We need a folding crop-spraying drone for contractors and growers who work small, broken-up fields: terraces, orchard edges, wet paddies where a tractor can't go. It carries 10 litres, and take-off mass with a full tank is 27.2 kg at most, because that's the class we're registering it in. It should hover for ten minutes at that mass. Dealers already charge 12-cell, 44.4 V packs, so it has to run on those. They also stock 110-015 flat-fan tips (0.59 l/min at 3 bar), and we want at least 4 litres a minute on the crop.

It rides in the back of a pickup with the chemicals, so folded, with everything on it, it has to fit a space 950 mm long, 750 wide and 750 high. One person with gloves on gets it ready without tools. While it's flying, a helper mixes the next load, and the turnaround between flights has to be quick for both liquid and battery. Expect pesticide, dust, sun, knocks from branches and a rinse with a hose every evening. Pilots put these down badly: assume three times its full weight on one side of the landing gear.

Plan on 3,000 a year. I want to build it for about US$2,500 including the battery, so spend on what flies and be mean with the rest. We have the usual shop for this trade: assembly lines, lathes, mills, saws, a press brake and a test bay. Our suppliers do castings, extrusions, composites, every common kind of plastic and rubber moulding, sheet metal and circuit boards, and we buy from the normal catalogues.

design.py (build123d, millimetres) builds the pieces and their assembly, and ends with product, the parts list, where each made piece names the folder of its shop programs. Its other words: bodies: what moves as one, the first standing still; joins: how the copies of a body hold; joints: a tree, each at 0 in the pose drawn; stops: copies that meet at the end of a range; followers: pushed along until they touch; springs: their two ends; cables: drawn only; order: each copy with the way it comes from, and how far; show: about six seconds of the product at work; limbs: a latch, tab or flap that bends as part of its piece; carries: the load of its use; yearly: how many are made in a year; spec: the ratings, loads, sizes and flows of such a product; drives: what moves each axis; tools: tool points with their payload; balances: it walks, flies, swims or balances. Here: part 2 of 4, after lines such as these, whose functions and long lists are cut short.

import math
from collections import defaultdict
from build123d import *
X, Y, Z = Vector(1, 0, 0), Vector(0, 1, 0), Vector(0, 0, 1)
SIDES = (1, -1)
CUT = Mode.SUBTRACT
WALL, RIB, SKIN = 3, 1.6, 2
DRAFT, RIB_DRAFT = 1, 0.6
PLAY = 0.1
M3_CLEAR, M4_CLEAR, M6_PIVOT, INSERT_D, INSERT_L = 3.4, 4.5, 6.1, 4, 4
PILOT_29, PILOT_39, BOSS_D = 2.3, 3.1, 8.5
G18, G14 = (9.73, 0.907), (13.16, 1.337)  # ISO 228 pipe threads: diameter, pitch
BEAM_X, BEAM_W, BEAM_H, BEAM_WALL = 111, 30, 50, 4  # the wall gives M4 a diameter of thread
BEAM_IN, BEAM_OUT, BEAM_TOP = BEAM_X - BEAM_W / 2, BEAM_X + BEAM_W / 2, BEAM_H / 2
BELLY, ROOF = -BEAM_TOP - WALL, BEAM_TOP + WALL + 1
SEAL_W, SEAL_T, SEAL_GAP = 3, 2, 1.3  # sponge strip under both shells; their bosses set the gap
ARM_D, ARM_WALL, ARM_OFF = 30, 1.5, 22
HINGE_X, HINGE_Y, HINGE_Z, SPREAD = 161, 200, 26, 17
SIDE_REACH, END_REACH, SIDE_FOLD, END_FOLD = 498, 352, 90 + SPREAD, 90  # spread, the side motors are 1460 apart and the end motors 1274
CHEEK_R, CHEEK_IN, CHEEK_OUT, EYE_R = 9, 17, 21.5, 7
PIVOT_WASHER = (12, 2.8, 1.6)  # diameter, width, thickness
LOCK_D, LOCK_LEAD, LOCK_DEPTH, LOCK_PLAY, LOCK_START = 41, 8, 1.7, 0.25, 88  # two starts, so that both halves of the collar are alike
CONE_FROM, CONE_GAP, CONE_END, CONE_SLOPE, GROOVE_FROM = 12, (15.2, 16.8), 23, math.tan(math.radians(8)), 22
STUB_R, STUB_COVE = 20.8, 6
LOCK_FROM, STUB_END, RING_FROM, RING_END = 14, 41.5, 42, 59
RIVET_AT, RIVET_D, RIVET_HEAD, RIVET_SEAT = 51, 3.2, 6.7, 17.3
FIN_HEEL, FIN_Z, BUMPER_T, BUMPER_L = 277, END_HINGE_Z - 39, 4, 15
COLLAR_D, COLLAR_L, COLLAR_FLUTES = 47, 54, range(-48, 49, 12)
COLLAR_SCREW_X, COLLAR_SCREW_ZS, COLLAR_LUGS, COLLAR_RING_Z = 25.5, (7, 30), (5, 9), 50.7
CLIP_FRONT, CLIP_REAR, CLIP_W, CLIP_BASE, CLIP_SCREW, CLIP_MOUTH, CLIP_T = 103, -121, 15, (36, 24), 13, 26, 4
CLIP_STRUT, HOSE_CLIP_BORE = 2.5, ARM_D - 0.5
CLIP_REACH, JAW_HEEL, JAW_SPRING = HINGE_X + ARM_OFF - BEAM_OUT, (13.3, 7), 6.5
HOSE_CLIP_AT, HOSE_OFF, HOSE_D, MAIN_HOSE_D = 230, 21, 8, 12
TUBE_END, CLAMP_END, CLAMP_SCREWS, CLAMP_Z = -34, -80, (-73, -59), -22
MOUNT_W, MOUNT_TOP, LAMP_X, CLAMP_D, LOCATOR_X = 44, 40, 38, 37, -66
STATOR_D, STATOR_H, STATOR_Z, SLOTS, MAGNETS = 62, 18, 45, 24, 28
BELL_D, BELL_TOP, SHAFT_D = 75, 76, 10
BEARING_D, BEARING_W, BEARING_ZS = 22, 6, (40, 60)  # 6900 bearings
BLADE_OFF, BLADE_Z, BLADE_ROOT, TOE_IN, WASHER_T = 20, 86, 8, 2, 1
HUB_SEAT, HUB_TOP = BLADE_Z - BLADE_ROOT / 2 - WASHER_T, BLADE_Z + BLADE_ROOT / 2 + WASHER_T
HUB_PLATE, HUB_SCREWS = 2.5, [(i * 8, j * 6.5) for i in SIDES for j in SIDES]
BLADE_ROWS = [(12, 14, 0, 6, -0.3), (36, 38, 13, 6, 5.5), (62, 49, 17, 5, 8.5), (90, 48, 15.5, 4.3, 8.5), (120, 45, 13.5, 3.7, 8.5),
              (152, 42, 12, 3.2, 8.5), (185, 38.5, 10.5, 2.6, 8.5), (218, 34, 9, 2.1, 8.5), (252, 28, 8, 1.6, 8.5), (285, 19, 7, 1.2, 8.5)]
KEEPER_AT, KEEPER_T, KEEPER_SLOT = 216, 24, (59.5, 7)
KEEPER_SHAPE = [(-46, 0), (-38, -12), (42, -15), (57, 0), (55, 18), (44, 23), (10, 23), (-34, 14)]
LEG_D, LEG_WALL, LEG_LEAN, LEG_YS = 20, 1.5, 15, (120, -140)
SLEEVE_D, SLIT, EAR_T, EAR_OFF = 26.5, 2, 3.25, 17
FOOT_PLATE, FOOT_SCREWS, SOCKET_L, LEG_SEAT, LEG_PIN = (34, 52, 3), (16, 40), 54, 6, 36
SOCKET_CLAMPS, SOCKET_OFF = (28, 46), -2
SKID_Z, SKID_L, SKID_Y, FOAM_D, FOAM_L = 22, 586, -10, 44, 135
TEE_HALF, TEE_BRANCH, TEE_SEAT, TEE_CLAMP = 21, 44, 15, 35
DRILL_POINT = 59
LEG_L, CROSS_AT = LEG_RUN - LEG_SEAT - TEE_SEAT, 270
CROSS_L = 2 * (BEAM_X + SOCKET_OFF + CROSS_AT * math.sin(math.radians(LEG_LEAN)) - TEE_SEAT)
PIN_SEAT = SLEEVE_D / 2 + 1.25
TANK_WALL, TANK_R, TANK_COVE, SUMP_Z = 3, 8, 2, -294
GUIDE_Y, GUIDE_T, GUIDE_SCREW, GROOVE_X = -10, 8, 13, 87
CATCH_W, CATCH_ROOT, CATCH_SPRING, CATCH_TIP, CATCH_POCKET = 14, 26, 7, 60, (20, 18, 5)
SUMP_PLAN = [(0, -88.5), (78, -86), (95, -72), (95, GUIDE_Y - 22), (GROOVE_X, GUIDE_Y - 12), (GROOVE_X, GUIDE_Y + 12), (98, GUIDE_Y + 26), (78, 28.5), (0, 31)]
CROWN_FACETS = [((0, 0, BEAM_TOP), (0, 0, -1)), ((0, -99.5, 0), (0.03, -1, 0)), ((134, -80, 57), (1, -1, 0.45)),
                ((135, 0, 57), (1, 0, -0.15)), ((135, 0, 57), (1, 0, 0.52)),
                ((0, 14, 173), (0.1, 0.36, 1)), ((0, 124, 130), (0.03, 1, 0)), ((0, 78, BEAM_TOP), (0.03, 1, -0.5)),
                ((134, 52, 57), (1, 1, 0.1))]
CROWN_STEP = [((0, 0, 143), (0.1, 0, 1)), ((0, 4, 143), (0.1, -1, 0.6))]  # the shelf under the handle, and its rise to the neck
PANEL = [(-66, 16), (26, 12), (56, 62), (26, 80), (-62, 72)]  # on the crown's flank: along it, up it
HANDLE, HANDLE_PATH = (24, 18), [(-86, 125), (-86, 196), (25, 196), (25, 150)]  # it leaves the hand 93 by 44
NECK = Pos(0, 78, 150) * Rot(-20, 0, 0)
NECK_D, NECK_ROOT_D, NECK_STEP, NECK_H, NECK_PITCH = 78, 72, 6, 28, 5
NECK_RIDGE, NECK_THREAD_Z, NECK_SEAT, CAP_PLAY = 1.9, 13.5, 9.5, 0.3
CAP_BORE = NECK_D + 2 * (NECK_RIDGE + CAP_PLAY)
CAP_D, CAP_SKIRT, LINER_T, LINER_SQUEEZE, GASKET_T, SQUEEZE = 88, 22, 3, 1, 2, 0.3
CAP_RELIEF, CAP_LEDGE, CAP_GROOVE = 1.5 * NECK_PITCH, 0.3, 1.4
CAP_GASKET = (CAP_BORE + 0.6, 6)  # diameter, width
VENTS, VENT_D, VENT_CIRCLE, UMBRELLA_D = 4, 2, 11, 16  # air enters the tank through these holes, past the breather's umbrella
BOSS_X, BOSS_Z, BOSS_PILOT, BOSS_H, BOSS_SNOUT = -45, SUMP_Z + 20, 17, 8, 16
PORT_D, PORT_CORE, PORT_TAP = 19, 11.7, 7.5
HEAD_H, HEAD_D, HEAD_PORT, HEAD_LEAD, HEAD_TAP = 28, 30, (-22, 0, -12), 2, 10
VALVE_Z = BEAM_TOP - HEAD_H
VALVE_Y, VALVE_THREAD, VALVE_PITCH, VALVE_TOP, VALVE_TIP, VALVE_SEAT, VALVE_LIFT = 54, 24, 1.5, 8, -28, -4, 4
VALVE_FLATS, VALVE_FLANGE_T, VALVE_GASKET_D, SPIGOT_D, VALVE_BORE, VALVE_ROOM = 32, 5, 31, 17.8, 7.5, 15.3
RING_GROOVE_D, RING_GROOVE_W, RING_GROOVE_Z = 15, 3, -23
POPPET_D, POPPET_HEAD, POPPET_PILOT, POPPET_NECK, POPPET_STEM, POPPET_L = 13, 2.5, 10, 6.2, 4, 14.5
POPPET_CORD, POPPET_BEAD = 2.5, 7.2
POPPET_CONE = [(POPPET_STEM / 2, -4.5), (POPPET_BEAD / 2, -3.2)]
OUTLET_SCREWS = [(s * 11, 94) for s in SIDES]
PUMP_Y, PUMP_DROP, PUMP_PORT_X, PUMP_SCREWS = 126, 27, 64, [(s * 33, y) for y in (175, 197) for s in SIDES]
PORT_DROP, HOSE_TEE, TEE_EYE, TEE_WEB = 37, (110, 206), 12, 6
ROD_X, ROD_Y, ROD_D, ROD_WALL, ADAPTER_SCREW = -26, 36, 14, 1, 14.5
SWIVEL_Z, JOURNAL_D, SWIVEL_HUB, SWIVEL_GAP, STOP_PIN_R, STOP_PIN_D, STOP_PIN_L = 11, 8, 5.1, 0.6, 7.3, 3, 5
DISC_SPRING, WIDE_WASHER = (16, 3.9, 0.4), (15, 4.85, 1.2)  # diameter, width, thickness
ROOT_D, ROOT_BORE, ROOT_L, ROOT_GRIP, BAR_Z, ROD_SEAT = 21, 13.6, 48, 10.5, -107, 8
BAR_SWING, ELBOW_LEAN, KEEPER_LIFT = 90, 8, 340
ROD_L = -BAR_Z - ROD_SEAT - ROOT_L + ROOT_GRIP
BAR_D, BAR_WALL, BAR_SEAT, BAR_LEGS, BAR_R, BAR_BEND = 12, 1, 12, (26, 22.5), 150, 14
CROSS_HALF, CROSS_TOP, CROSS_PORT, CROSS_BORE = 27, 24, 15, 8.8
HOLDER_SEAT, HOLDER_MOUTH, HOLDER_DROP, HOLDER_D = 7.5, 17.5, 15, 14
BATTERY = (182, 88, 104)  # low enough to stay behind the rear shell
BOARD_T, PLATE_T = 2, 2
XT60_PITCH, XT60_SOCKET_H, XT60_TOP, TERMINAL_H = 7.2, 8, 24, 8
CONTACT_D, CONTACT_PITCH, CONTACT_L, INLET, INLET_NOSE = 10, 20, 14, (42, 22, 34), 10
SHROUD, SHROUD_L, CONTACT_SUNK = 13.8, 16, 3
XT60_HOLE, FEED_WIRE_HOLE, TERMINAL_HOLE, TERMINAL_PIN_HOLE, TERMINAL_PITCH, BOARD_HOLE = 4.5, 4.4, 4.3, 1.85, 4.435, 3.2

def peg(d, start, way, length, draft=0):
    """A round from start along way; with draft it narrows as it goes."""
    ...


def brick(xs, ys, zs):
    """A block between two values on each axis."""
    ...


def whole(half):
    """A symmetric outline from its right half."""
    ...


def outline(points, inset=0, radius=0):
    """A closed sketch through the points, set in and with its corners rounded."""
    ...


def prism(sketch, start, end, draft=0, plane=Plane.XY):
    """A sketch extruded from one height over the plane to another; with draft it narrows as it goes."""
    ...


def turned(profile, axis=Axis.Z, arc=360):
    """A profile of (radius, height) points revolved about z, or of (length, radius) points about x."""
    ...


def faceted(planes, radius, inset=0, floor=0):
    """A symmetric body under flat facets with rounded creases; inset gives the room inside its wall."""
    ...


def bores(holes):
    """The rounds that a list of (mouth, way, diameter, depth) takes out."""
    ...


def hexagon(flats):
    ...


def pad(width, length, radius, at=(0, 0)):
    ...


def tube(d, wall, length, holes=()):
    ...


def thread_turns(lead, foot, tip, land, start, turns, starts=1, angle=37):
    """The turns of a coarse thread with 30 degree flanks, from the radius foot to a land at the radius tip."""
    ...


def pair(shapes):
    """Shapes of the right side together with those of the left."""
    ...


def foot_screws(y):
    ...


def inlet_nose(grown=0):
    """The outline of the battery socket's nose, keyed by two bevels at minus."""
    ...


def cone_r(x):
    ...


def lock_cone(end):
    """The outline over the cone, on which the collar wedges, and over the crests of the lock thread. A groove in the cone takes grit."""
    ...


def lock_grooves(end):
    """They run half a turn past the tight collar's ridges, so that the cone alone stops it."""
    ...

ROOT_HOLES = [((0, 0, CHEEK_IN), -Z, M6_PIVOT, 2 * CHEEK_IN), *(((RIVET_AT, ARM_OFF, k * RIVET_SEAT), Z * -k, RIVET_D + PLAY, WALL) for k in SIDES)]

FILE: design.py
def make_arm_root(drilled=True):
    """The moving half of a fold, bonded and riveted to the tube: an eye, a half sleeve and a full ring on which the collar parks."""
    start, seat = 0.3, CHEEK_IN - PIVOT_WASHER[2]
    with BuildSketch() as eye:
        Circle(EYE_R)
        Polygon((2.5, -6.5), (CONE_FROM - 0.3, -0.5), (CONE_FROM - 0.3, 6.5), (0, 6.5), align=None)
    with BuildPart() as root:
        add(Pos(0, ARM_OFF, 0) * turned([(start, 0), (start, ARM_D / 2), (start + 0.6, 18.5), (CONE_FROM - 2, 18.5), *lock_cone(RING_END), (RING_END, 0)], Axis.X))
        for groove in lock_grooves(RING_END):
            add(groove, mode=CUT)
        add([prism(eye.sketch, 0, k * (seat + 0.4), RIB_DRAFT) for k in SIDES])
        add([peg(PIVOT_WASHER[0] + PLAY, (0, 0, k * seat), Z * k, 1) for k in SIDES], mode=CUT)  # seats that keep the friction washers
        add(prism(outline([(-1, ARM_OFF - STUB_COVE - 1), (STUB_COVE, ARM_OFF), (RING_FROM, ARM_OFF), (RING_FROM, 60), (-1, 60)]), -LOCK_D, LOCK_D), mode=CUT)
        add([peg(ARM_D + PLAY, (-EYE_R, ARM_OFF, 0), X, RING_END + EYE_R), *(peg(5.8, (0, 0, k * CHEEK_IN), Z * -k, CHEEK_IN, RIB_DRAFT) for k in SIDES)], mode=CUT)
        add([peg(ARM_D + 1.4, (RING_END, ARM_OFF, 0), -X, 1, 45), *(prism(pad(5.6, 4, 1.6, (7.7, 2.9)), 0, k * CHEEK_IN, -RIB_DRAFT) for k in SIDES)], mode=CUT)
        add([peg(RIVET_HEAD + 0.6, (RIVET_AT, ARM_OFF, k * RIVET_SEAT), Z * k, 5, -3) for k in SIDES], mode=CUT)
        if drilled:
            add(bores(ROOT_HOLES), mode=CUT)
    return root.part


def make_lock_collar():
    """One of two like halves. The thread draws its mouth onto the cone, with 2 mm of travel to spare either way for scatter and wear.
    An O-ring in its nose rubs on the tube, so that it cannot run back by itself"""
    r, bore, mouth, nose, ring = COLLAR_D / 2, LOCK_D / 2 + LOCK_PLAY, cone_r(LOCK_FROM), ARM_D / 2 + 0.3, COLLAR_RING_Z
    outside = [(mouth + 0.4, 0), (r + 1.2, 0.5), (r + 1.2, 4), (r, 8), (r, COLLAR_L - 8), (19.5, COLLAR_L - 0.5), (nose, COLLAR_L)]
    inside = [(nose, ring + 1.5), (nose + 1.4, ring + 1.3), (nose + 1.4, ring - 1.3), (nose, ring - 1.5), (nose, ring - 2.7), (bore - 1.5, ring - 3.4),
              (bore, ring - 5), (bore, (mouth - bore) / CONE_SLOPE), (mouth - 0.4 * CONE_SLOPE, 0.4)]
    first = GROOVE_FROM - LOCK_FROM + LOCK_LEAD / 2 + 0.2  # drawn with its flanks bearing
    with BuildPart() as collar:
        add(turned(outside + inside))
        for turn in thread_turns(LOCK_LEAD, bore + 0.3, bore - LOCK_DEPTH, 0.9, first, 2, 2, LOCK_START):
            add(turn)
        split(bisect_by=Plane.XZ, keep=Keep.BOTTOM)
        flute = prism(pad(4.6, 35, 0, (0, 23)), 0.3 - r, -r - 1.1, 52, Plane.XZ)
        add([Rot(0, 0, angle) * flute for angle in COLLAR_FLUTES])
        for k, high, d in zip(SIDES, COLLAR_LUGS, (M3_CLEAR - 0.3, PILOT_29)):
            add(prism(pad(7, COLLAR_SCREW_ZS[1] - COLLAR_SCREW_ZS[0], 0, (k * COLLAR_SCREW_X, sum(COLLAR_SCREW_ZS) / 2)), 0, -WALL, DRAFT, Plane.XZ))
            add([peg(7.6, (k * COLLAR_SCREW_X, 0, z), Y, high, DRAFT) for z in COLLAR_SCREW_ZS])
            add([peg(d + PLAY, (k * COLLAR_SCREW_X, 0, z), Y, high, RIB_DRAFT) for z in COLLAR_SCREW_ZS], mode=CUT)
        add([peg(5.9, (COLLAR_SCREW_X, COLLAR_LUGS[0], z), Y, 10, -DRAFT) for z in COLLAR_SCREW_ZS], mode=CUT)
        add(peg(3, (COLLAR_SCREW_X, 0, sum(COLLAR_SCREW_ZS) / 2), -Y, 1.5, 5))  # a dowel and its hole line the halves up
        add(peg(3 + PLAY, (-COLLAR_SCREW_X, 0, sum(COLLAR_SCREW_ZS) / 2), Y, 1.8, 5), mode=CUT)
    return collar.part


def arm_tube(reach, up):
    """One jig drills the holes for the root's rivets and for the motor's locating screw, which set the rotor upright"""
    holes = ((Y, RIVET_AT, RIVET_D + PLAY), (up, reach + LOCATOR_X, 3 + PLAY))
    return tube(ARM_D, ARM_WALL, reach + TUBE_END, [(way * ARM_D / 2 + Z * at, -way, d, ARM_D) for way, at, d in holes])


def make_side_arm():
    return arm_tube(SIDE_REACH, Y)


def make_end_arm():
    return arm_tube(END_REACH, X)


def make_arm_bumper():
    """A length of rubber channel on the edge of the fin"""
    with BuildPart() as bumper:
        with BuildSketch():
            add(pad(10, BUMPER_T + 5, 1.5, (0, (BUMPER_T - 5) / 2)))
            add(pad(3.2, 6, 0, (0, -3)), mode=CUT)
        extrude(amount=BUMPER_L)
    return bumper.part


def make_arm_clip():
    """Springy jaws on two struts; the folded tube snaps in past flared lips, and about 20 N pull it out."""
    x, y, r, lip = CLIP_REACH, HINGE_Z, ARM_D / 2, CLIP_MOUTH / 2
    lip_x = math.sqrt(r ** 2 - lip ** 2)
    struts = [(-2, -11), (x - r, y - 4), (x, y + 5), (x - r, y + 6), (-2, 8)]
    with BuildSketch() as jaws:
        add(outline(struts))
        add(outline(struts, inset=CLIP_STRUT), mode=CUT)
        split(bisect_by=Plane.YZ.offset(1))
        with Locations((x, y)):
            Circle(r + CLIP_T)
            Circle(r, mode=CUT)
        add(outline([(x, y), *((x + 3 * lip_x, y + 3 * k * lip) for k in SIDES)]), mode=CUT)
        for k in SIDES:
            add(outline([(x + lip_x + u, y + k * (lip + v)) for u, v in ((0, 0), (5.5, 3.2), (4.3, 5.2), (-0.5, CLIP_T))]))
    with BuildPart() as clip:
        add([prism(jaws.sketch, 0, k * CLIP_W / 2, RIB_DRAFT) for k in SIDES])
        add([prism(pad(2 * (WALL + PLAY), CLIP_BASE[1], 0), 0, k * CLIP_BASE[0] / 2, RIB_DRAFT) for k in SIDES])
        split(bisect_by=Plane.YZ)
        add(bores(((0, 0, k * CLIP_SCREW), X, M4_CLEAR, WALL + 1) for k in SIDES), mode=CUT)
    return clip.part


def make_hose_clip():
    with BuildPart() as clip:
        with BuildSketch():
            for d, x, mouth in ((HOSE_CLIP_BORE, 0, -1), (HOSE_D, HOSE_OFF, 1)):
                with Locations((x, 0)):
                    Circle(d / 2 + RIB)
                    Circle(d / 2, mode=CUT)
                with Locations((x + mouth * d * 0.72, 0)):
                    Rectangle(d, 2 * d, mode=CUT)
        extrude(amount=5, both=True, taper=RIB_DRAFT)
    return clip.part


def make_blade_keeper():
    """Foam that slips over the tips of a folded pair of blades."""
    with BuildPart() as keeper:
        add(prism(outline(KEEPER_SHAPE), -KEEPER_T, KEEPER_T, plane=Plane.XZ))
        add(prism(outline([(KEEPER_T / 2, 0), (KEEPER_T / 2 - 3, 30), (3 - KEEPER_T / 2, 30), (-KEEPER_T / 2, 0), (3 - KEEPER_T / 2, -30), (KEEPER_T / 2 - 3, -30)]), -70, 70, plane=Plane.YZ), mode=Mode.INTERSECT)
        add(prism(pad(*KEEPER_SLOT, 0), -30, 30), mode=CUT)
    return keeper.part


# ================================================================ Landing gear
SOCKET_HOLES = [*(((EAR_OFF, SLIT / 2 + EAR_T + 1, -z), -Y, M4_CLEAR, SLIT + 2 * EAR_T + 2) for z in SOCKET_CLAMPS), ((-PIN_SEAT, 0, -LEG_PIN), X, INSERT_D, 6)]
FOOT = Rot(0, LEG_LEAN, 0) * Pos(-SOCKET_OFF, 0, 0)  # the frame's underside, as the leg socket sees it
FOOT_HOLES = [((FOOT * Pos(x - BEAM_X, y, 0)).position, -Plane(FOOT).z_dir, M4_CLEAR, FOOT_PLATE[2] + 0.5) for x, y in foot_screws(0)]


LEG_BORE = [((0, 0, -SOCKET_L), Z, LEG_D, SOCKET_L - LEG_SEAT)]


def pointed(holes):
    """Blind drilled holes, with the cone of the drill's point."""
    return bores(holes) + [peg(d, Vector(at) + way * depth, way, 0.29 * d, DRILL_POINT) for at, way, d, depth in holes]


def socket_slit():
    return brick((0, 30), (-SLIT / 2, SLIT / 2), (-SOCKET_L, -11))


def make_leg_socket(drilled=True):
    """A slit sleeve on a slanted foot; the leg runs down -z."""
    with BuildPart() as socket:
        add(peg(SLEEVE_D, (0, 0, -SOCKET_L), Z, SOCKET_L + 8, -RIB_DRAFT))
        add(prism(pad(14, SLIT + 2 * EAR_T + 1, 1.5, (EAR_OFF - 1.5, 0)), 0, -SOCKET_L, RIB_DRAFT))
        add(prism(pad(8, 9.5, 1.5, (3.6 - PIN_SEAT, 0)), 8, -SOCKET_L, RIB_DRAFT))
        add([prism(pad(2.8, 26, 0, (0, k * 13)), 4, -24, RIB_DRAFT).split(Plane((0, k * 25, -3), z_dir=(0, k, -0.65)), Keep.BOTTOM) for k in SIDES])  # gussets
        split(bisect_by=Plane(FOOT), keep=Keep.BOTTOM)
        extrude(FOOT * pad(FOOT_PLATE[0] + 8, FOOT_PLATE[1], 4, (2, 0)), FOOT_PLATE[2] / math.cos(math.radians(LEG_LEAN)), dir=-Z)
        add([peg(LEG_D - 0.2, (0, 0, -SOCKET_L), Z, SOCKET_L - LEG_SEAT, RIB_DRAFT), peg(LEG_D + 1.6, (0, 0, -SOCKET_L), Z, 1, 45)], mode=CUT)
        add([peg(LEG_D - 3, (0, 0, -LEG_SEAT), Z, 12, -20), prism(pad(7, 5, 1.5, (EAR_OFF - 1, 0)), 0, -8.5, 2), socket_slit()], mode=CUT)
        if drilled:
            add(pointed(LEG_BORE) + bores(SOCKET_HOLES + FOOT_HOLES), mode=CUT)
    return socket.part


def tee_branch_core():
    """The bore and the slit of a skid tee's branch, along x."""
    return [peg(LEG_D, (TEE_SEAT, 0, 0), X, TEE_BRANCH), peg(LEG_D + 1.6, (TEE_BRANCH, 0, 0), -X, 1, 45), peg(LEG_D - 4, (TEE_SEAT, 0, 0), -X, TEE_SEAT, DRAFT),
            brick((TEE_CLAMP - 11, TEE_BRANCH + 1), (0, EAR_OFF + 7), (-SLIT / 2, SLIT / 2))]


def make_skid_tee():
    """A sleeve along y, bolted through the skid, with a slit branch that clamps the leg."""
    with BuildPart() as part:
        add([peg(SLEEVE_D, (0, -TEE_HALF, 0), Y, 2 * TEE_HALF), peg(SLEEVE_D - 0.5, (0, 0, 0), X, TEE_BRANCH)])
        add([prism(pad(16, 14, 4, (TEE_CLAMP, EAR_OFF - 1.5)), 0, k * (SLIT / 2 + EAR_T), 2) for k in SIDES])
        add([peg(8, (0, 0, k * PIN_SEAT), Z * -k, 4, -3) for k in SIDES])
        add([peg(LEG_D + PLAY, (0, -TEE_HALF, 0), Y, 2 * TEE_HALF), *tee_branch_core()], mode=CUT)
        add([peg(LEG_D + 1.6, (0, k * TEE_HALF, 0), Y * -k, 1, 45) for k in SIDES], mode=CUT)
        add([peg(M3_CLEAR, (0, 0, -PIN_SEAT), Z, 2 * PIN_SEAT), peg(M4_CLEAR, (TEE_CLAMP, EAR_OFF, -5), Z, 10)], mode=CUT)
    return part.part


def make_right_tee_half():
    """Two bolts draw two halves round leg and crossbar; the slanted tee is split"""
    r, branch = LEG_D / 2, Rot(0, 0, LEG_LEAN)
    sleeve = lambda d, start, end: turned([(start, 0), (start, r - 1), (start + 1, d / 2), (end - 1, d / 2), (end, r - 1), (end, 0)], Axis.X)
    with BuildPart() as half:
        add([Rot(0, 0, 90) * sleeve(SLEEVE_D, -TEE_HALF, TEE_HALF), branch * sleeve(SLEEVE_D - 1, 0, TEE_BRANCH)])
        add([branch * peg(8, (x, 0, PIN_SEAT), -Z, 4, -3) for x in (0, TEE_CLAMP)])
        add([peg(LEG_D, (0, -TEE_HALF, 0), Y, 2 * TEE_HALF), branch * peg(LEG_D, (TEE_SEAT, 0, 0), X, TEE_BRANCH),
             branch * peg(LEG_D, (TEE_SEAT, 0, 0), -X, TEE_SEAT, 4)], mode=CUT)
        add([branch * peg(M3_CLEAR, (x, 0, 0), Z, PIN_SEAT) for x in (0, TEE_CLAMP)], mode=CUT)
        split(bisect_by=Plane.XY.offset(PLAY))
    return half.part


def make_left_tee_half():
    with BuildPart() as half:
        add(make_right_tee_half())
        mirror(about=Plane.XZ, mode=Mode.REPLACE)
    return half.part


LEG_HOLES = [((-LEG_D / 2, 0, LEG_L + LEG_SEAT - LEG_PIN), X, M3_CLEAR, 3), ((0, LEG_D / 2, LEG_L + LEG_SEAT - CROSS_AT), -Y, M3_CLEAR, LEG_D)]
CROSSBAR_HOLES = [((LEG_D / 2, 0, z), -X, M3_CLEAR, LEG_D) for z in (TEE_CLAMP - TEE_SEAT, CROSS_L + TEE_SEAT - TEE_CLAMP)]
SKID_HOLES = [((LEG_D / 2, 0, SKID_L / 2 + y - SKID_Y), -X, M3_CLEAR, LEG_D) for y in LEG_YS]


def make_leg():
    return tube(LEG_D, LEG_WALL, LEG_L, LEG_HOLES)


def make_crossbar():
    return tube(LEG_D, LEG_WALL, CROSS_L, CROSSBAR_HOLES)


def make_skid():
    return tube(LEG_D, LEG_WALL, SKID_L, SKID_HOLES)


def make_skid_sleeve():
    return tube(FOAM_D, (FOAM_D - LEG_D + 1) / 2, FOAM_L)


# ================================================================ Tank
def tank_body(inset=0, neck=NECK_H):
    """The tank's outside, or with inset the room in it."""
    flank = Plane(CROWN_FACETS[4][0], Y, CROWN_FACETS[4][1])
    with BuildSketch() as plan:
        add(outline(whole(SUMP_PLAN), radius=TANK_R + 2))
        if inset:
            offset(amount=-inset)
    wide, high, deep = CATCH_POCKET
    with BuildPart() as pocket:  # its floor is the ledge for the latch
        add(prism(pad(wide + 2 * inset, high + 2 * inset, 3 + inset, (GUIDE_Y, high / 2 - CATCH_TIP - 0.8)), 4, -deep - inset, 2, Plane.YZ.offset(GROOVE_X)))
        fillet(pocket.faces().sort_by(Axis.X)[0].edges(), 1 + inset)
    with BuildPart() as crown:
        add([faceted([Plane(at, z_dir=way) for at, way in (*CROWN_FACETS, top)], TANK_R, inset) for top in CROWN_STEP])
    with BuildPart() as body:
        add(prism(plan.sketch, SUMP_Z + inset, BEAM_TOP + 20))
        fillet(body.faces().sort_by(Axis.Z)[0].edges(), TANK_R - inset)
        add(crown.part)
        fillet(body.edges(Select.NEW), TANK_COVE + inset)
        add(pair([prism(outline(PANEL, radius=12), 1 - inset * math.sqrt(2) + 4, -4 - inset, 45, flank)]), mode=CUT)
        add(pocket.part, mode=CUT)
        with BuildLine(Plane.YZ) as grip:
            FilletPolyline(*HANDLE_PATH, radius=16)
        with BuildSketch(Plane(grip.line @ 0, X, grip.line % 0)):
            Ellipse(HANDLE[0] / 2 - inset, HANDLE[1] / 2 - inset)
        sweep()
        fillet(body.edges(Select.NEW), TANK_COVE + inset)
        low, high, step = NECK_ROOT_D / 2 - inset, NECK_D / 2 - inset, NECK_STEP + inset * math.tan(math.pi / 8)
        add(NECK * turned([(0, -12), (low, -12), (low, step), (high, step + high - low), (high, neck), (0, neck)]))
        fillet(body.edges(Select.NEW), TANK_COVE + inset)
        if not inset:
            for turn in thread_turns(NECK_PITCH, high - 0.3, high + NECK_RIDGE, 1, NECK_THREAD_Z, 2):
                add(NECK * turn)
    return body.part


SUMP_FRONT = Vector(SUMP_PLAN[-1]) - Vector(-SUMP_PLAN[-2][0], SUMP_PLAN[-2][1])
TANK_PORT = Plane(Vector(*SUMP_PLAN[-1], BOSS_Z) + SUMP_FRONT * (BOSS_X / SUMP_FRONT.X), -SUMP_FRONT, Z.cross(SUMP_FRONT))
TANK_HOLE = [(TANK_PORT.origin, -TANK_PORT.z_dir, BOSS_PILOT, TANK_WALL + 1)]
TANK_MOUTH = [((NECK * Pos(0, 0, NECK_H)).position, -Plane(NECK).z_dir, NECK_D - 2 * TANK_WALL, NECK_H - NECK_SEAT)]


def make_tank():
    with BuildPart() as tank:
        add(tank_body())
        add([tank_body(TANK_WALL, NECK_H + 1), *bores(TANK_HOLE)], mode=CUT)
        add(pointed(TANK_MOUTH), mode=CUT)
    return tank.part


def make_tank_cap(threaded=True):
    """Its underside is z = 0, where the gasket lies in the thread's relief. The thread is too deep to strip off a core and is turned"""
    r, bore, seat = CAP_D / 2, CAP_BORE / 2, NECK_H + LINER_T - LINER_SQUEEZE
    crest = bore - NECK_RIDGE
    with BuildPart() as cap:
        add(turned([(3, 0), (crest - PLAY, 0), (crest + PLAY, 2 - CAP_SKIRT), (bore + 0.5, -CAP_SKIRT), (r + 2, -CAP_SKIRT), (r + 1.9, 2.5 - CAP_SKIRT),
                    (r, 3 - CAP_SKIRT), (r - 0.4, 1), (r - 2, 2.5), (3, 2.5)]))
        rib = prism(outline(whole([(3, r - 1.5), (1.5, r + 1.6)])), 2 - CAP_SKIRT, 0, 1.5)
        add([Rot(0, 0, 20 * k) * rib for k in range(18)])
        with PolarLocations(VENT_CIRCLE / 2, VENTS):
            Hole(VENT_D / 2)
        if threaded:
            add(peg(CAP_BORE + 0.2, (0, 0, -CAP_RELIEF), Z, CAP_RELIEF - CAP_LEDGE), mode=CUT)
            for turn in thread_turns(NECK_PITCH, crest - 0.4, bore, CAP_GROOVE, NECK_THREAD_Z - 2 * NECK_PITCH - seat + 0.3, 5):
                add(turn, mode=CUT)
    return cap.part


def make_cap_gasket():
    """Closed-cell polyethylene foam, which a hand squeezes with about 100 N"""
    return tube(*CAP_GASKET, LINER_T)


def make_valve_gasket():
    return tube(VALVE_GASKET_D, (VALVE_GASKET_D - VALVE_THREAD) / 2, GASKET_T)


def make_strainer():
    """A slotted basket that hangs by its rim on the bored seat in the neck, well clear of the moulded wall"""
    r, deep = NECK_ROOT_D / 2 - TANK_WALL, 36
    with BuildPart() as strainer:
        add(turned([(0, -deep), (r - 5, -deep), (r - 1.5, -2.4), (r + 2.5, -0.25), (r + 2.4, 0.95), (r + 1, 0.95), (r - 3, -1.2),
                    (r - 6.4, RIB - deep), (0, RIB - deep)]))
        with BuildSketch(Plane.XY.offset(-deep)):
            with PolarLocations(18, 24):
                Rectangle(15, 1.2)
        extrude(amount=RIB, mode=CUT)
    return strainer.part


BOSS_PORT = [((0, 0, BOSS_H), -Z, G14[0], PORT_TAP)]
HEAD_PORTS = [(HEAD_PORT, X, G14[0], PORT_TAP + 3), ((0, 0, HEAD_LEAD - HEAD_H), Z, VALVE_THREAD, HEAD_TAP)]


def boss_cores():
    """The bore of the outlet boss and the mouth of its snout."""
    return peg(PORT_CORE, (0, 0, BOSS_H), -Z, BOSS_H + BOSS_SNOUT - 2.5, RIB_DRAFT), prism(pad(8, 8.5, 1, (0, -8.5)), 0, BOSS_PILOT / 2, -2, Plane.XZ)


def make_outlet_boss(drilled=True):
    """Welded into the foot of the sump, whose outside is z = 0. Its snout opens toward the floor, at -y"""
    r, pilot, tip = PORT_D / 2, BOSS_PILOT / 2, -BOSS_SNOUT
    with BuildPart() as boss:
        add(turned([(0, tip), (pilot - 1.2, tip), (pilot - 0.2, tip + 1), (pilot, 0), (12, 0), (12, 2.5), (r, 3), (r - 0.1, BOSS_H), (0, BOSS_H)]))
        add(boss_cores(), mode=CUT)
        if drilled:
            add(bores(BOSS_PORT), mode=CUT)
    return boss.part


def head_cores():
    """The room in the valve head, with the thread's lead-in and the pilot for the spring, and the bore of its port."""
    bore, pilot, mouth, lead = (VALVE_THREAD - VALVE_PITCH) / 2 - 0.05, POPPET_PILOT / 2, VALVE_THREAD / 2 + PLAY, HEAD_LEAD - HEAD_H
    return (turned([(0, -HEAD_H), (mouth + PLAY, -HEAD_H), (mouth, lead), (bore, lead), (bore - 0.3, -WALL),
                    (pilot, -WALL), (pilot - 0.3, -WALL - 1.5), (0, -WALL - 1.5)]),
            peg(PORT_CORE, HEAD_PORT, X, 14, RIB_DRAFT))


def make_valve_head(drilled=True):
    """Welded under the crown, at z = 0. It takes the hose from the foot of the sump, and the valve screws into it from below"""
    r = HEAD_D / 2
    with BuildPart() as head:
        add([turned([(0, 0), (r + 3, 0), (r + 3, -WALL), (r, -WALL - 0.3), (r - 0.3, -HEAD_H), (0, -HEAD_H)]), peg(PORT_D, HEAD_PORT, X, 12, -DRAFT)])
        add(head_cores(), mode=CUT)
        if drilled:
            add(bores(HEAD_PORTS), mode=CUT)
    return head.part


def make_valve_body():
    """The underside of the valve head is z = 0; a spanner takes the hexagon"""
    seat, r, groove = SQUEEZE - GASKET_T, SPIGOT_D / 2, RING_GROOVE_D / 2
    with BuildPart() as valve:
        add(turned([(0, VALVE_TIP), (r - 1, VALVE_TIP), (r, VALVE_TIP + 1), (r, RING_GROOVE_Z), (groove, RING_GROOVE_Z), (groove, RING_GROOVE_Z + RING_GROOVE_W),
                    (r, RING_GROOVE_Z + RING_GROOVE_W), (r, seat), (VALVE_THREAD / 2, seat), (VALVE_THREAD / 2, VALVE_TOP - 1), (VALVE_THREAD / 2 - 1, VALVE_TOP), (0, VALVE_TOP)]))
        add(prism(hexagon(VALVE_FLATS), seat - VALVE_FLANGE_T, seat))
        with Locations((0, 0, VALVE_TOP)):
            Hole(VALVE_BORE / 2)
            Hole(VALVE_ROOM / 2, VALVE_TOP - VALVE_SEAT)
    return valve.part


def make_poppet():
    """The underside of its head is z = 0. A bead keeps the O-ring on and centres it over the seat"""
    with BuildPart() as poppet:
        add(turned([(0, -POPPET_L), (POPPET_STEM / 2, -POPPET_L), *POPPET_CONE, (POPPET_BEAD / 2, -POPPET_CORD), (POPPET_NECK / 2, -POPPET_CORD), (POPPET_NECK / 2, 0), (POPPET_D / 2, 0),
                    (POPPET_D / 2, POPPET_HEAD), (POPPET_PILOT / 2, POPPET_HEAD), (POPPET_PILOT / 2, POPPET_HEAD + 2), (0, POPPET_HEAD + 2)]))
    return poppet.part


SPRING_D, SPRING_WIRE, FITTING_THREAD = 12, 0.8, 7
POPPET_Z = VALVE_SEAT + POPPET_CORD + VALVE_LIFT
SPRING_L = HEAD_H - WALL - POPPET_Z - POPPET_HEAD
CUP_FLOOR = VALVE_Z + VALVE_TIP - 1 - BELLY
ELBOW_AXIS, BAR_ELBOW_AXIS = 16, 15
CUP_PORT = [((0, 0, ELBOW_AXIS - PORT_DROP), Z, G14[0], PORT_TAP)]


def make_valve_spring():
    return tube(SPRING_D, SPRING_WIRE, SPRING_L)


def make_outlet_socket(drilled=True):
    """The cup that takes the tank's valve; its pin lifts the poppet. The frame's underside is z = 0."""
    top, r, port = CUP_FLOOR + 20, SPIGOT_D / 2 + PLAY, ELBOW_AXIS - PORT_DROP
    pin = VALVE_Z + POPPET_Z - POPPET_L - BELLY
    with BuildPart() as socket:
        add(prism(outline(whole([(12, -19), (22, 6), (22, 48)]), radius=5), 0, -WALL, 2))
        add(turned([(0, port), (PORT_D / 2, port), (PORT_D / 2 + 0.3, CUP_FLOOR - WALL), (12.3, CUP_FLOOR - 2), (12.5, 0), (12.2, top), (0, top)]))
        add(pair([prism(pad(2.8, 21, 0.6, (8, 18.5)), 0, top - 2, DRAFT).split(Plane((0, 29, 1), z_dir=(0, 1, 1.3)), Keep.BOTTOM)]))
        add(turned([(0, port), (PORT_CORE / 2, port), (5.6, CUP_FLOOR), (r, CUP_FLOOR), (r + 0.2, top - 2), (r + 1.2, top), (0, top)]), mode=CUT)
        add([brick((-7, 7), (-1.2, 1.2), (CUP_FLOOR - WALL, CUP_FLOOR)), peg(4, (0, 0, CUP_FLOOR - WALL), Z, pin - CUP_FLOOR + WALL, DRAFT)])
        add(bores(((x, y - VALVE_Y, 0), -Z, M4_CLEAR, WALL) for x, y in OUTLET_SCREWS), mode=CUT)
        if drilled:
            add(bores(CUP_PORT), mode=CUT)
    return socket.part


# ================================================================ Spray bars
ADAPTER_HOLE = [((0, ROD_D / 2, -ROOT_GRIP / 2), -Y, PILOT_29, ROD_D)]
ROD_HOLE = [((ROD_D / 2, 0, ROD_L - ROOT_GRIP / 2), -X, PILOT_29, ROD_D)]
CROSS_PORTS = [((0, 0, -CROSS_PORT), Z, G18[0], 8), ((-CROSS_PORT, 0, 0), X, G18[0], 8)]


def stop_pin(hand):
    """Where the stop pin stands on the swivel plate of a right or a left bar."""
    return Vector(0, STOP_PIN_R).rotate(Axis.Z, -hand * BAR_SWING / 2)


def make_swivel_plate():
    """Screwed to the motor mount; the spray bar folds on its journal"""
    with BuildPart() as plate:
        add([prism(pad(2 * ADAPTER_SCREW + 11, ROOT_D + 1, 6), 0, WALL, DRAFT), peg(JOURNAL_D, (0, 0, WALL), Z, SWIVEL_HUB + SWIVEL_GAP, RIB_DRAFT)])
        add([peg(PILOT_39, (0, 0, 0), Z, 10), *(peg(STOP_PIN_D - 0.03, stop_pin(k), Z, WALL) for k in SIDES)], mode=CUT)
        with Locations(*((k * ADAPTER_SCREW, 0, WALL) for k in SIDES)):
            CounterSinkHole(M3_CLEAR / 2, 3.46, counter_sink_angle=90)
    return plate.part


def adapter_cores():
    """The recess for the washers and the bore for the journal."""
    back = Vector(0, MOUNT_W / 2 + WALL - ROD_Y, SWIVEL_Z)
    return [peg(DISC_SPRING[0] + 0.6, back + Y * SWIVEL_HUB, Y, ROOT_D, -DRAFT), peg(JOURNAL_D + 0.15, back, Y, SWIVEL_HUB, -RIB_DRAFT)]


def make_spray_adapter(drilled=True):
    """A drum that turns on the swivel plate, with the spigot for the silicone root. An arc in its face takes the stop pin and keeps it in"""
    back, pivot = MOUNT_W / 2 + WALL - ROD_Y, Z * SWIVEL_Z
    with BuildPart() as adapter:
        add(turned([(0, -ROOT_GRIP), (ROD_D / 2 - 0.6, -ROOT_GRIP), (ROD_D / 2, 0.6 - ROOT_GRIP), (ROD_D / 2, 0), (ROOT_D / 2, 0.2), (ROOT_D / 2, 2), (5, 4), (0, 4)]))
        add([peg(ROOT_D, pivot, -Y, -back, DRAFT), peg(ROOT_D, pivot, Y, 6, DRAFT)])
        add([*adapter_cores(), peg(ROD_D - 6.5, (0, 0, -ROOT_GRIP), Z, ROOT_GRIP, DRAFT)], mode=CUT)
        with BuildSketch(Plane(pivot + Y * back, -X, Y)):
            SlotArc(Edge.make_circle(STOP_PIN_R, start_angle=90 - BAR_SWING / 2, end_angle=90 + BAR_SWING / 2), STOP_PIN_D + 0.2)
        extrude(amount=STOP_PIN_L - WALL + 0.2, mode=CUT)
        if drilled:
            add(bores(ADAPTER_HOLE), mode=CUT)
    return adapter.part


def root_cores():
    """For each end of the rod root, its socket and half of the bore."""
    return [[peg(ROOT_BORE, (0, 0, z), way, ROOT_GRIP), peg(ROOT_D - 12, (0, 0, z), way, ROOT_L / 2)] for z, way in ((0, -Z), (-ROOT_L, Z))]


def make_rod_root():
    """A silicone sleeve that lets the bar give way when it is knocked."""
    with BuildPart() as root:
        add(peg(ROOT_D, (0, 0, 0), -Z, ROOT_L))
        chamfer(root.faces().sort_by(Axis.Z)[0].edges(), 1.5)
        for cores in root_cores():
            add(cores, mode=CUT)
        add([peg(3, (-ROOT_D, 0, z), X, 2 * ROOT_D) for z in (-ROOT_GRIP / 2, ROOT_GRIP / 2 - ROOT_L)], mode=CUT)
    return root.part


def make_drop_rod():
    return tube(ROD_D, ROD_WALL, ROD_L, ROD_HOLE)


def make_spray_cross(drilled=True):
    """Hangs on the rod and leads the liquid from the inlet at -x into both half bars and to the bleed valve."""
    with BuildPart() as cross:
        add(peg(BAR_D + 5, (0, -CROSS_HALF, 0), Y, 2 * CROSS_HALF))
        add(turned([(0, -CROSS_PORT), (8, -CROSS_PORT), (8, -11), (9.5, -8), (9.5, CROSS_TOP), (0, CROSS_TOP)]))
        add(peg(14.6, (-CROSS_PORT, 0, 0), X, CROSS_PORT, -DRAFT))
        add([peg(BAR_D + PLAY, (0, k * BAR_SEAT, 0), Y * k, CROSS_HALF) for k in SIDES] + [peg(ROD_D + PLAY, (0, 0, ROD_SEAT), Z, CROSS_TOP)], mode=CUT)
        add(peg(BAR_D - 2 * BAR_WALL, (0, -BAR_SEAT, 0), Y, 2 * BAR_SEAT), mode=CUT)
        add([peg(CROSS_BORE - 0.4 * k, at, way, CROSS_PORT - 1, RIB_DRAFT) for k, (at, way, _, _) in enumerate(CROSS_PORTS)], mode=CUT)
        if drilled:
            add(bores(CROSS_PORTS) + pointed([(at, way, CROSS_BORE, depth + 1.7) for at, way, _, depth in CROSS_PORTS]), mode=CUT)
    return cross.part


def make_half_bar():
    with BuildPart() as bar:
        with BuildLine(Plane.YZ):
            first = Line((0, 0), (BAR_LEGS[0], 0))
            bend = JernArc(first @ 1, first % 1, BAR_R, -BAR_BEND)
            Line(bend @ 1, bend @ 1 + (bend % 1) * BAR_LEGS[1])
        with BuildSketch(Plane.XZ):
            Circle(BAR_D / 2)
            Circle(BAR_D / 2 - BAR_WALL, mode=CUT)
        sweep()
    return bar.part


BAR_WAY = Vector(0, math.cos(math.radians(BAR_BEND)), -math.sin(math.radians(BAR_BEND)))
HOLDER_AT = Vector(0, BAR_SEAT + BAR_LEGS[0] - BAR_R * BAR_WAY.Z, BAR_R * (BAR_WAY.Y - 1)) + BAR_WAY * (BAR_LEGS[1] + HOLDER_SEAT)
HOLDER_BORE = [(BAR_WAY * -HOLDER_MOUTH, BAR_WAY, BAR_D + PLAY, HOLDER_MOUTH - HOLDER_SEAT)]
HOLDER_PORT = [((0, 0, -HOLDER_DROP), Z, G18[0], 8)]


def holder_cores():
    """The upright passage, the cored seat of the bar, and the passage between them."""
    seat = Vector(0, -HOLDER_SEAT - 1, -BAR_WAY.Z * (HOLDER_SEAT + HOLDER_MOUTH) / 2)
    return peg(CROSS_BORE, (0, 0, -HOLDER_DROP), Z, HOLDER_DROP + 5, RIB_DRAFT), peg(8.8, seat, -Y, 40, -RIB_DRAFT), peg(4.5, (0, 0, 1.8), -Y, 10, -RIB_DRAFT)


def make_nozzle_holder(drilled=True):
    r = HOLDER_D / 2
    with BuildPart() as holder:
        add(peg(BAR_D + 4.5, BAR_WAY * -HOLDER_MOUTH, BAR_WAY, HOLDER_MOUTH - 4.5))
        add(peg(BAR_D + 4.5, BAR_WAY * -4.5, BAR_WAY, 4.5, 35))
        add(turned([(0, -HOLDER_DROP), (r - 0.8, -HOLDER_DROP), (r, 0.8 - HOLDER_DROP), (r, 6), (r - 1.5, 7.5), (0, 8)]))
        add(holder_cores(), mode=CUT)
        if drilled:
            add(pointed(HOLDER_BORE) + bores(HOLDER_PORT), mode=CUT)
    return holder.part

# ================================================================ Bought: propulsion set
def make_motor_mount():
    w = MOUNT_W / 2
    with BuildPart() as mount:
        add(prism(outline([(-50, -18), (LAMP_X, -18), (LAMP_X, 37), (-38, 37), (-50, 20)], radius=3), -w, w, plane=Plane.XZ))
        add(prism(outline(whole([(11, -18), (w, -2), (w, 40)])), -60, 60, plane=Plane.YZ), mode=Mode.INTERSECT)
        add([peg(70, (0, 0, MOUNT_TOP), -Z, 4, 30), peg(28, (0, 0, MOUNT_TOP), Z, BEARING_ZS[1] + BEARING_W - MOUNT_TOP)])
        add([peg(CLAMP_D, (CLAMP_END, 0, 0), X, 32), brick((CLAMP_END + 2, -54), (-5, 5), (CLAMP_Z - 4.5, -16))])
        add([brick((-44, LAMP_X - 3), (y - 0.8, y + 0.8), (-26, -17)) for y in range(-10, 11, 5)])  # cooling fins
        add(prism(outline(whole([(10, -15), (w - 3, -1), (w - 3, 33)])), TUBE_END + 4, LAMP_X - 3, plane=Plane.YZ), mode=CUT)
        add([peg(7, at, way, depth + 0.5) for at, way, _, depth in MOUNT_TAPS[3:]])
        add([peg(ARM_D, (TUBE_END, 0, 0), -X, 50), peg(24, (TUBE_END, 0, 0), X, 5), brick((CLAMP_END, -52), (-0.5, 0.5), (-30, 0))], mode=CUT)
        add([peg(BEARING_D - 3, (0, 0, 30), Z, 40), peg(BEARING_D, (0, 0, BEARING_ZS[0] + BEARING_W), -Z, 15), peg(BEARING_D, (0, 0, BEARING_ZS[1]), Z, BEARING_W)], mode=CUT)
        add([peg(3, at, way, depth) for at, way, _, depth in MOUNT_TAPS] + [peg(M3_CLEAR, (x, 0, CLAMP_Z), Y, 6) for x in CLAMP_SCREWS], mode=CUT)
    return mount.part


MOUNT_TAPS = [*(((x, -0.5, CLAMP_Z), -Y, 3, 4.5) for x in CLAMP_SCREWS), ((LOCATOR_X, 0, CLAMP_D / 2), -Z, 3, 3.7),
              *(((ROD_X + i * ADAPTER_SCREW, k * MOUNT_W / 2, SWIVEL_Z), Y * -k, 3, 6.5) for i in SIDES for k in SIDES)]


def make_speed_controller():
    """Board, six transistors and two capacitors on a heat spreader"""
    with BuildPart() as controller:
        add([brick((-22, 30), (-9, 9), (-15, -5)), brick((-24, 32), (-15, 15), (-5, -3.4)), brick((-24, -18), (-8, 8), (-3.4, 8))])
        with Locations((18, 0, -2.4)), GridLocations(9, 12, 3, 2):
            Box(6, 8, 2)
        add([peg(10, (-16, k * 7, 1.2), X, 18) for k in SIDES])
    return controller.part


def make_lamp():
    with BuildPart() as lamp:
        add(turned([(LAMP_X, 0), (LAMP_X, 15.5), (LAMP_X + 2.5, 15), (LAMP_X + 3, 10), (LAMP_X + 5, 7), (LAMP_X + 6, 0)], Axis.X))
    return lamp.part


def make_motor_stator():
    with BuildPart() as stator:
        with BuildSketch(Plane.XY.offset(STATOR_Z)):
            Circle(20)
            with PolarLocations(STATOR_D / 2 - 6.1, SLOTS):
                Rectangle(12, 2.4)
            Circle(14.02, mode=CUT)
        extrude(amount=STATOR_H)
        with Locations((0, 0, STATOR_Z + STATOR_H / 2)), PolarLocations(25.3, SLOTS):
            Box(8, 4.8, STATOR_H + 5)  # windings
    return stator.part


def make_motor_bearing():
    bore, r = SHAFT_D / 2, BEARING_D / 2
    with BuildPart() as bearing:
        add(tube(BEARING_D, r - bore, BEARING_W))
        add([Pos(0, 0, z) * tube(BEARING_D - 3.6, 2.4, 0.4) for z in (0, BEARING_W - 0.4)], mode=CUT)  # seals
    return bearing.part


def make_motor_bell():
    r, shaft, top = BELL_D / 2, SHAFT_D / 2 - 0.02, BEARING_ZS[1] + BEARING_W + 0.05
    with BuildPart() as bell:
        add(turned([(0, 38), (6.5, 38), (6.5, MOUNT_TOP - 0.05), (shaft, MOUNT_TOP - 0.05), (shaft, top), (6.5, top), (6.5, 68), (28, 70), (r - 2, 66), (r - 2, MOUNT_TOP + 1),
                    (r, MOUNT_TOP + 1), (r, 67.5), (30, 72.5), (17, 73.5), (16, BELL_TOP), (0, BELL_TOP)]))
        with BuildSketch(Plane.XY.offset(65)):
            with PolarLocations(32, 12):
                SlotOverall(11, 3.5, rotation=90)  # cooling slots
        extrude(amount=10, mode=CUT)
        add(bores(((x, y, BELL_TOP), -Z, 3, 9) for x, y in HUB_SCREWS), mode=CUT)
    return bell.part


def make_magnet_ring():
    with BuildPart() as ring:
        with BuildSketch(Plane.XY.offset(STATOR_Z)):
            Circle(BELL_D / 2 - 2.02)
            Circle(BELL_D / 2 - 3.6, mode=CUT)
            with PolarLocations(STATOR_D / 2 + 1.9, MAGNETS):
                Rectangle(3, 5.6)
        extrude(amount=STATOR_H)
    return ring.part


def make_propeller_hub():
    with BuildPart() as hub:
        add([prism(pad(30, 62, 12), BELL_TOP, HUB_SEAT), prism(pad(29, 22, 0.5), HUB_SEAT, HUB_TOP)])
        add([peg(M3_CLEAR, (x, y, BELL_TOP), Z, 20) for x, y in HUB_SCREWS] + [peg(4, (0, k * BLADE_OFF, BELL_TOP), Z, 20) for k in SIDES], mode=CUT)
    return hub.part


def make_hub_plate():
    with BuildPart() as plate:
        add(prism(outline(whole([(8, -31), (15, -10), (15, 10), (8, 31)]), radius=7), HUB_TOP, HUB_TOP + HUB_PLATE))
        add([peg(M3_CLEAR, (x, y, BELL_TOP), Z, 20) for x, y in HUB_SCREWS] + [peg(4.1, (0, k * BLADE_OFF, BELL_TOP), Z, 20) for k in SIDES], mode=CUT)
    return plate.part


def aerofoil(hand, station, chord, pitch, thick, rise):
    back = [(0.45, 0), (0.4, 0.4), (0.18, 0.7), (-0.2, 0.5), (-0.55, 0.04)]
    face = [(-0.55, -0.04), (-0.2, -0.08), (0.18, -0.3), (0.4, -0.25), (0.45, 0)]
    turn = math.radians(pitch)
    spot = lambda u, v: Vector(station, hand * (u * chord * math.cos(turn) - v * thick * math.sin(turn)), rise + u * chord * math.sin(turn) + v * thick * math.cos(turn))
    curves = [Edge.make_spline([spot(*p) for p in side], parameters=[0, 0.1, 0.32, 0.68, 1]) for side in (back, face)]
    return Wire([curves[0], Edge.make_line(spot(*back[-1]), spot(*face[0])), curves[1]])


def blade(hand):
    """One blade of a 24 inch propeller, from its pivot along x; hand is 1 for a rotor that turns anticlockwise."""
    with BuildPart() as part:
        with BuildSketch(Plane.XY.offset(-BLADE_ROOT / 2)):
            Circle(8.5)
            Rectangle(14, 17, align=(Align.MIN, Align.CENTER))
            Circle(2.05, mode=CUT)
        extrude(amount=BLADE_ROOT)
        add(Solid.make_loft([aerofoil(hand, *row) for row in BLADE_ROWS]))
    return part.part


def make_blade_ccw():
    return blade(1)


def make_blade_cw():
    return blade(-1)


def make_friction_washer():
    return tube(15, 5.45, WASHER_T)


# ================================================================ Bought: liquid circuit
PUSH_REACH, PUSH_DEPTH = {12: 28, 8: 22}, 17


def make_pump():
    """123 x 76 x 52 under its feet; the ports lie across y = 0."""
    axis, foot_y = Vector(0, 0, -PUMP_DROP), sum(y for _, y in PUMP_SCREWS) / 4 - PUMP_Y
    with BuildPart() as pump:
        add([prism(pad(50, 48, 7, (0, -28)), 20, -34, plane=Plane.XZ), peg(48, axis + Y * 34, Y, 69)])
        add([prism(pad(76, 40, 4, (0, foot_y)), 0, -WALL), brick((-12, 12), (foot_y - 18, foot_y + 18), (-8, -1))])
        add([peg(5.5, (s * x, -20, z), -Y, 1.6, 25) for s in SIDES for x, z in ((18, -11), (20.5, -28), (18, -45))])  # screw heads on its cover
        add(peg(MAIN_HOSE_D, (11 - PUMP_PORT_X, 0, -PORT_DROP), X, 2 * PUMP_PORT_X - 22))
        add([peg(8, (-PUMP_PORT_X, 0, -PORT_DROP), X, 2 * PUMP_PORT_X), peg(32, axis - Y * 6, Y, 12)], mode=CUT)  # diaphragm chamber
        add([peg(6.1, axis + Y * 14, Y, 90), peg(22, axis + Y * 17, Y, 12), peg(27, axis + Y * 44.9, Y, 40.2)], mode=CUT)
        add(bores(((x, y - PUMP_Y, 0), -Z, M4_CLEAR, WALL) for x, y in PUMP_SCREWS), mode=CUT)
    return pump.part


def make_pump_rotor():
    """Shaft, magnet drum and the eccentric that works the diaphragm"""
    with BuildPart() as rotor:
        add([peg(6, Y * 15, Y, 87), peg(26, Y * 45, Y, 40), peg(16, (0, 19, 1.5), Y, 8)])
    return rotor.part


def push_in(*mouths):
    """A push-in fitting with a release collar at each mouth (way, tube diameter)."""
    with BuildPart() as fitting:
        size = max(d for _, d in mouths) + 8.5
        Box(size, size, size)
        fillet(fitting.edges(), size / 4)
        for way, d in mouths:
            add([peg(d + 8, way * 3, way, PUSH_REACH[d] - 6), peg(d + 3, (0, 0, 0), way, PUSH_REACH[d]), peg(d + 7, way * PUSH_REACH[d], -way, 1.8)])
        for way, d in mouths:
            add([peg(d, way * PUSH_REACH[d], -way, PUSH_DEPTH), peg(d - 3, (0, 0, 0), way, PUSH_REACH[d])], mode=CUT)
        Box(size - 11, size - 11, size - 11, mode=CUT)
    return fitting.part


def make_pump_elbow():
    return push_in((X, MAIN_HOSE_D), (Y, MAIN_HOSE_D))


def make_main_tee():
    return push_in((-Y, MAIN_HOSE_D), (X, HOSE_D), (-X, HOSE_D))


def make_hose_tee():
    with BuildPart() as tee:
        add([push_in((X, HOSE_D), (Y, HOSE_D), (-Y, HOSE_D)), prism(pad(10, 10, 3, (TEE_EYE - 1, TEE_EYE - 1)), -TEE_WEB / 2, TEE_WEB / 2)])
        add(peg(M3_CLEAR, (TEE_EYE, TEE_EYE, -TEE_WEB / 2), Z, TEE_WEB), mode=CUT)
    return tee.part


def stud_elbow(d, thread, length, high):
    with BuildPart() as elbow:
        add(Pos(0, 0, high) * push_in((X, d)))
        add([prism(hexagon(round(thread + 4)), 0, 5), peg(thread, (0, 0, -length), Z, high)])
        add(peg(d - 3.4, (0, 0, -length), Z, high + length), mode=CUT)
    return elbow.part


def make_outlet_elbow():
    return stud_elbow(MAIN_HOSE_D, G14[0], FITTING_THREAD, ELBOW_AXIS)


def make_bar_elbow():
    return stud_elbow(HOSE_D, G18[0], 6, BAR_ELBOW_AXIS)


def make_suction_fitting():
    d, thread, length = MAIN_HOSE_D, G14[0], FITTING_THREAD
    with BuildPart() as fitting:
        add([prism(hexagon(thread + 4.3), 0, 5), peg(thread, (0, 0, 0), -Z, length), peg(d + 5.5, (0, 0, 0), Z, 18), peg(d + 3, (0, 0, 0), Z, 21), peg(d + 5, (0, 0, 21), -Z, 1.8)])
        add([peg(d, (0, 0, 21), -Z, PUSH_DEPTH), peg(d - 2.5, (0, 0, -length), Z, 30)], mode=CUT)
    return fitting.part


METER_L = 100


def make_flow_meter():
    with BuildPart() as meter:
        add([peg(34, (0, 0, -12), Z, 26), peg(MAIN_HOSE_D, (0, -METER_L / 2, 0), Y, METER_L)])
        add([peg(26, (0, 0, -6), Z, 12), peg(8, (0, -METER_L / 2, 0), Y, METER_L)], mode=CUT)
    return meter.part


def make_bleed_valve():
    with BuildPart() as valve:
        add(turned([(3, -6), (G18[0] / 2, -6), (G18[0] / 2, 0), (11, 0), (12, 1), (12, 9), (7, 14), (4, 14), (4, 17), (8.5, 17), (8.5, 20), (3, 21), (2.5, 25), (0, 25), (0, 6), (3, 6)]))
    return valve.part


def make_nozzle():
    """A winged cap with its flat-fan tip; the holder's end is z = 0. The cap clamps the tip with its slot along the arm,
    so that the fan lies across the flight path and 17 degrees past its neighbour. Body, tip and cap are one solid"""
    with BuildPart() as nozzle:
        add(turned([(0, -17), (4, -17), (5, -14.5), (9, -14.5), (11.5, -12), (11.5, -1.5), (9.5, 0), (G18[0] / 2, 0), (G18[0] / 2, 6), (0, 6)]))
        add(prism(pad(4, 31, 1.8), -11, -2))
        add([peg(5.5, (0, 0, 6), -Z, 20), peg(1.2, (0, 0, 0), -Z, 17), brick((-6, 6), (-0.5, 0.5), (-17, -15.5))], mode=CUT)
    return nozzle.part


def make_breather():
    """Its umbrella lies inside the cap, over the vent holes: the pump's suction lifts it, and liquid presses it shut"""
    r = UMBRELLA_D / 2
    with BuildPart() as breather:
        add(turned([(0, -1), (3, -0.8), (r, -0.4), (r, 0), (3, 0), (3, 2.5), (4.5, 2.5), (4, 4.5), (1, 4.5), (1, 0), (0, 0)]))
    return breather.part


def make_skid_plug():
    """Three thin fins bend over in the tube's bore."""
    core, tip = LEG_D / 2 - LEG_WALL - 1.2, LEG_D / 2 - LEG_WALL + 0.2
    fins = [point for z in (-11, -7.5, -4) for point in ((core, z), (tip, z + 0.6), (tip, z + 1), (core, z + 1))]
    with BuildPart() as plug:
        add(turned([(6, -11), *fins, (core, 0), (LEG_D / 2 - 0.5, 0), (LEG_D / 2 - 1.5, 3), (0, 3), (0, 1.5), (6, 1.5)]))
    return plug.part


def grommet(hole, wall, bore):
    with BuildPart() as part:
        with Locations((0, 0, 1), (0, 0, -wall - 1)):
            Cylinder(hole / 2 + 1, 2)
        chamfer(part.edges().filter_by(GeomType.CIRCLE), 0.5)
        add(peg(hole, (0, 0, 0), -Z, wall))
        Hole(bore / 2)
    return part.part


def o_ring(bore, cord):
    with BuildPart() as ring:
        Torus((bore + cord) / 2, cord / 2)
    return ring.part


# ================================================================ Bought: battery, avionics, connectors
CONTROLLER, CONTROLLER_PORTS, PORT_Z = (48, 72, 18), range(-20, 21, 8), 9
LEAD_RECESS = (110, 60, 14)


def make_battery():
    """It stands on z = 0; its two soft leads lie in the recess under the carrying strap."""
    (wide, long, high), (across, along, deep) = BATTERY, LEAD_RECESS
    with BuildPart() as battery:
        add(prism(pad(wide, long, 6), 0, high))
        chamfer(battery.edges().group_by(Axis.Z)[0] + battery.edges().group_by(Axis.Z)[-1], 2)
        add([prism(pad(across, along, 5), high, high - deep), prism(pad(60, long / 2, 0, (0, -long / 4)), high, high - deep)], mode=CUT)
        add(brick((-56, 56), (0, 16), (high - 3, high)))  # carrying strap
        add([peg(4, (72, y, high), -Z, 1) for y in range(-12, 13, 8)] + [peg(12, (-72, 0, high), -Z, 1)], mode=CUT)  # gauge lamps, button
    return battery.part


def contacts(d, z, length):
    return [peg(d, (k * CONTACT_PITCH / 2, 0, z), -Z, length) for k in SIDES]


def shrouds(play, z, length):
    """Round at plus and square at minus, so that a reversed plug stops before the contacts meet."""
    size = SHROUD + 2 * play
    return [peg(size, (CONTACT_PITCH / 2, 0, z), -Z, length), prism(pad(size, size, 4 + play, (-CONTACT_PITCH / 2, 0)), z, z - length)]


def make_battery_plug():
    """Mated by hand. Its live contacts are sleeves, sunk in two insulating shrouds. Its skirt covers the socket's nose, and the leads leave it sideways"""
    wide, long, high = INLET
    top = high + INLET_NOSE
    with BuildPart() as plug:
        add([prism(pad(wide, long, 4), high + 4, top + 14), prism(pad(wide - 8, 8, 3), top + 14, top + 28, -8)])
        add(prism(inlet_nose(PLAY), high, top), mode=CUT)
        add(shrouds(0, top, SHROUD_L))
        add(contacts(CONTACT_D, top - SHROUD_L + CONTACT_L, CONTACT_L), mode=CUT)
        chamfer(plug.edges().group_by(Axis.Z)[0], 0.6)
    return plug.part


def make_battery_socket():
    """Each pin stands in a well of its own, below the mouth"""
    wide, long, high = INLET
    top = high + INLET_NOSE
    with BuildPart() as socket:
        add([prism(pad(wide, long, 2), 0, high), prism(inlet_nose(), high, top), *contacts(CONTACT_D - 0.2, 0, BOARD_T + 1)])
        add(shrouds(PLAY, top, CONTACT_SUNK + CONTACT_L), mode=CUT)
        add(contacts(CONTACT_D, top - CONTACT_SUNK, CONTACT_L))
    return socket.part


def make_socket_gasket():
    with BuildPart() as gasket:
        with BuildSketch(Plane.XY.offset(INLET[2])):
            RectangleRounded(*INLET[:2], 2)
            add(inlet_nose(), mode=CUT)
        extrude(amount=SEAL_T)
    return gasket.part


XT60_SHAPE = [(-7.8, -4.1), (5.4, -4.1), (7.8, -1.7), (7.8, 1.7), (5.4, 4.1), (-7.8, 4.1)]  # XT60, keyed by two bevels at minus


def make_power_socket():
    with BuildPart() as socket:
        add([prism(outline(XT60_SHAPE), 0, XT60_SOCKET_H), *(peg(XT60_HOLE - 0.2, (k * XT60_PITCH / 2, 0, 0), -Z, BOARD_T + 1.5) for k in SIDES)])
        add(prism(outline(XT60_SHAPE, inset=0.9), XT60_SOCKET_H, 15))
        add([peg(3.5, (k * XT60_PITCH / 2, 0, 15), -Z, 8) for k in SIDES], mode=CUT)
    return socket.part


def make_power_plug():
    with BuildPart() as plug:
        add(prism(outline(XT60_SHAPE), XT60_SOCKET_H, XT60_TOP))
        add(prism(outline(XT60_SHAPE, inset=0.9), XT60_SOCKET_H, 15.5), mode=CUT)
        add([peg(3.5, (k * XT60_PITCH / 2, 0, 16), -Z, 7.5) for k in SIDES])
    return plug.part


def make_socket_cap():
    with BuildPart() as cap:
        add(prism(outline(XT60_SHAPE), XT60_SOCKET_H, 16.5))
        add(prism(outline(XT60_SHAPE, inset=0.9), XT60_SOCKET_H, 15.5), mode=CUT)
    return cap.part


def make_power_terminal():
    with BuildPart() as terminal:
        add(prism(pad(10.4, 10.4, 0.5), 0, TERMINAL_H))
        with GridLocations(TERMINAL_PITCH, TERMINAL_PITCH, 3, 3):
            Box(1.1, 1.1, 2 * BOARD_T + 2)
        Hole(2)
    return terminal.part


def make_ring_lug():
    with BuildPart() as lug:
        add([prism(pad(16, 9, 4, (3.5, 0)), 0, 1), peg(7, (8, 0, 3.6), X, 10)])
        add(peg(4.3, (0, 0, 0), Z, 1), mode=CUT)
    return lug.part


def module(size):
    with BuildPart() as case:
        add(prism(pad(*size[:2], 3), 0, size[2]))
        chamfer(case.edges().group_by(Axis.Z)[-1], 1)
    return case.part
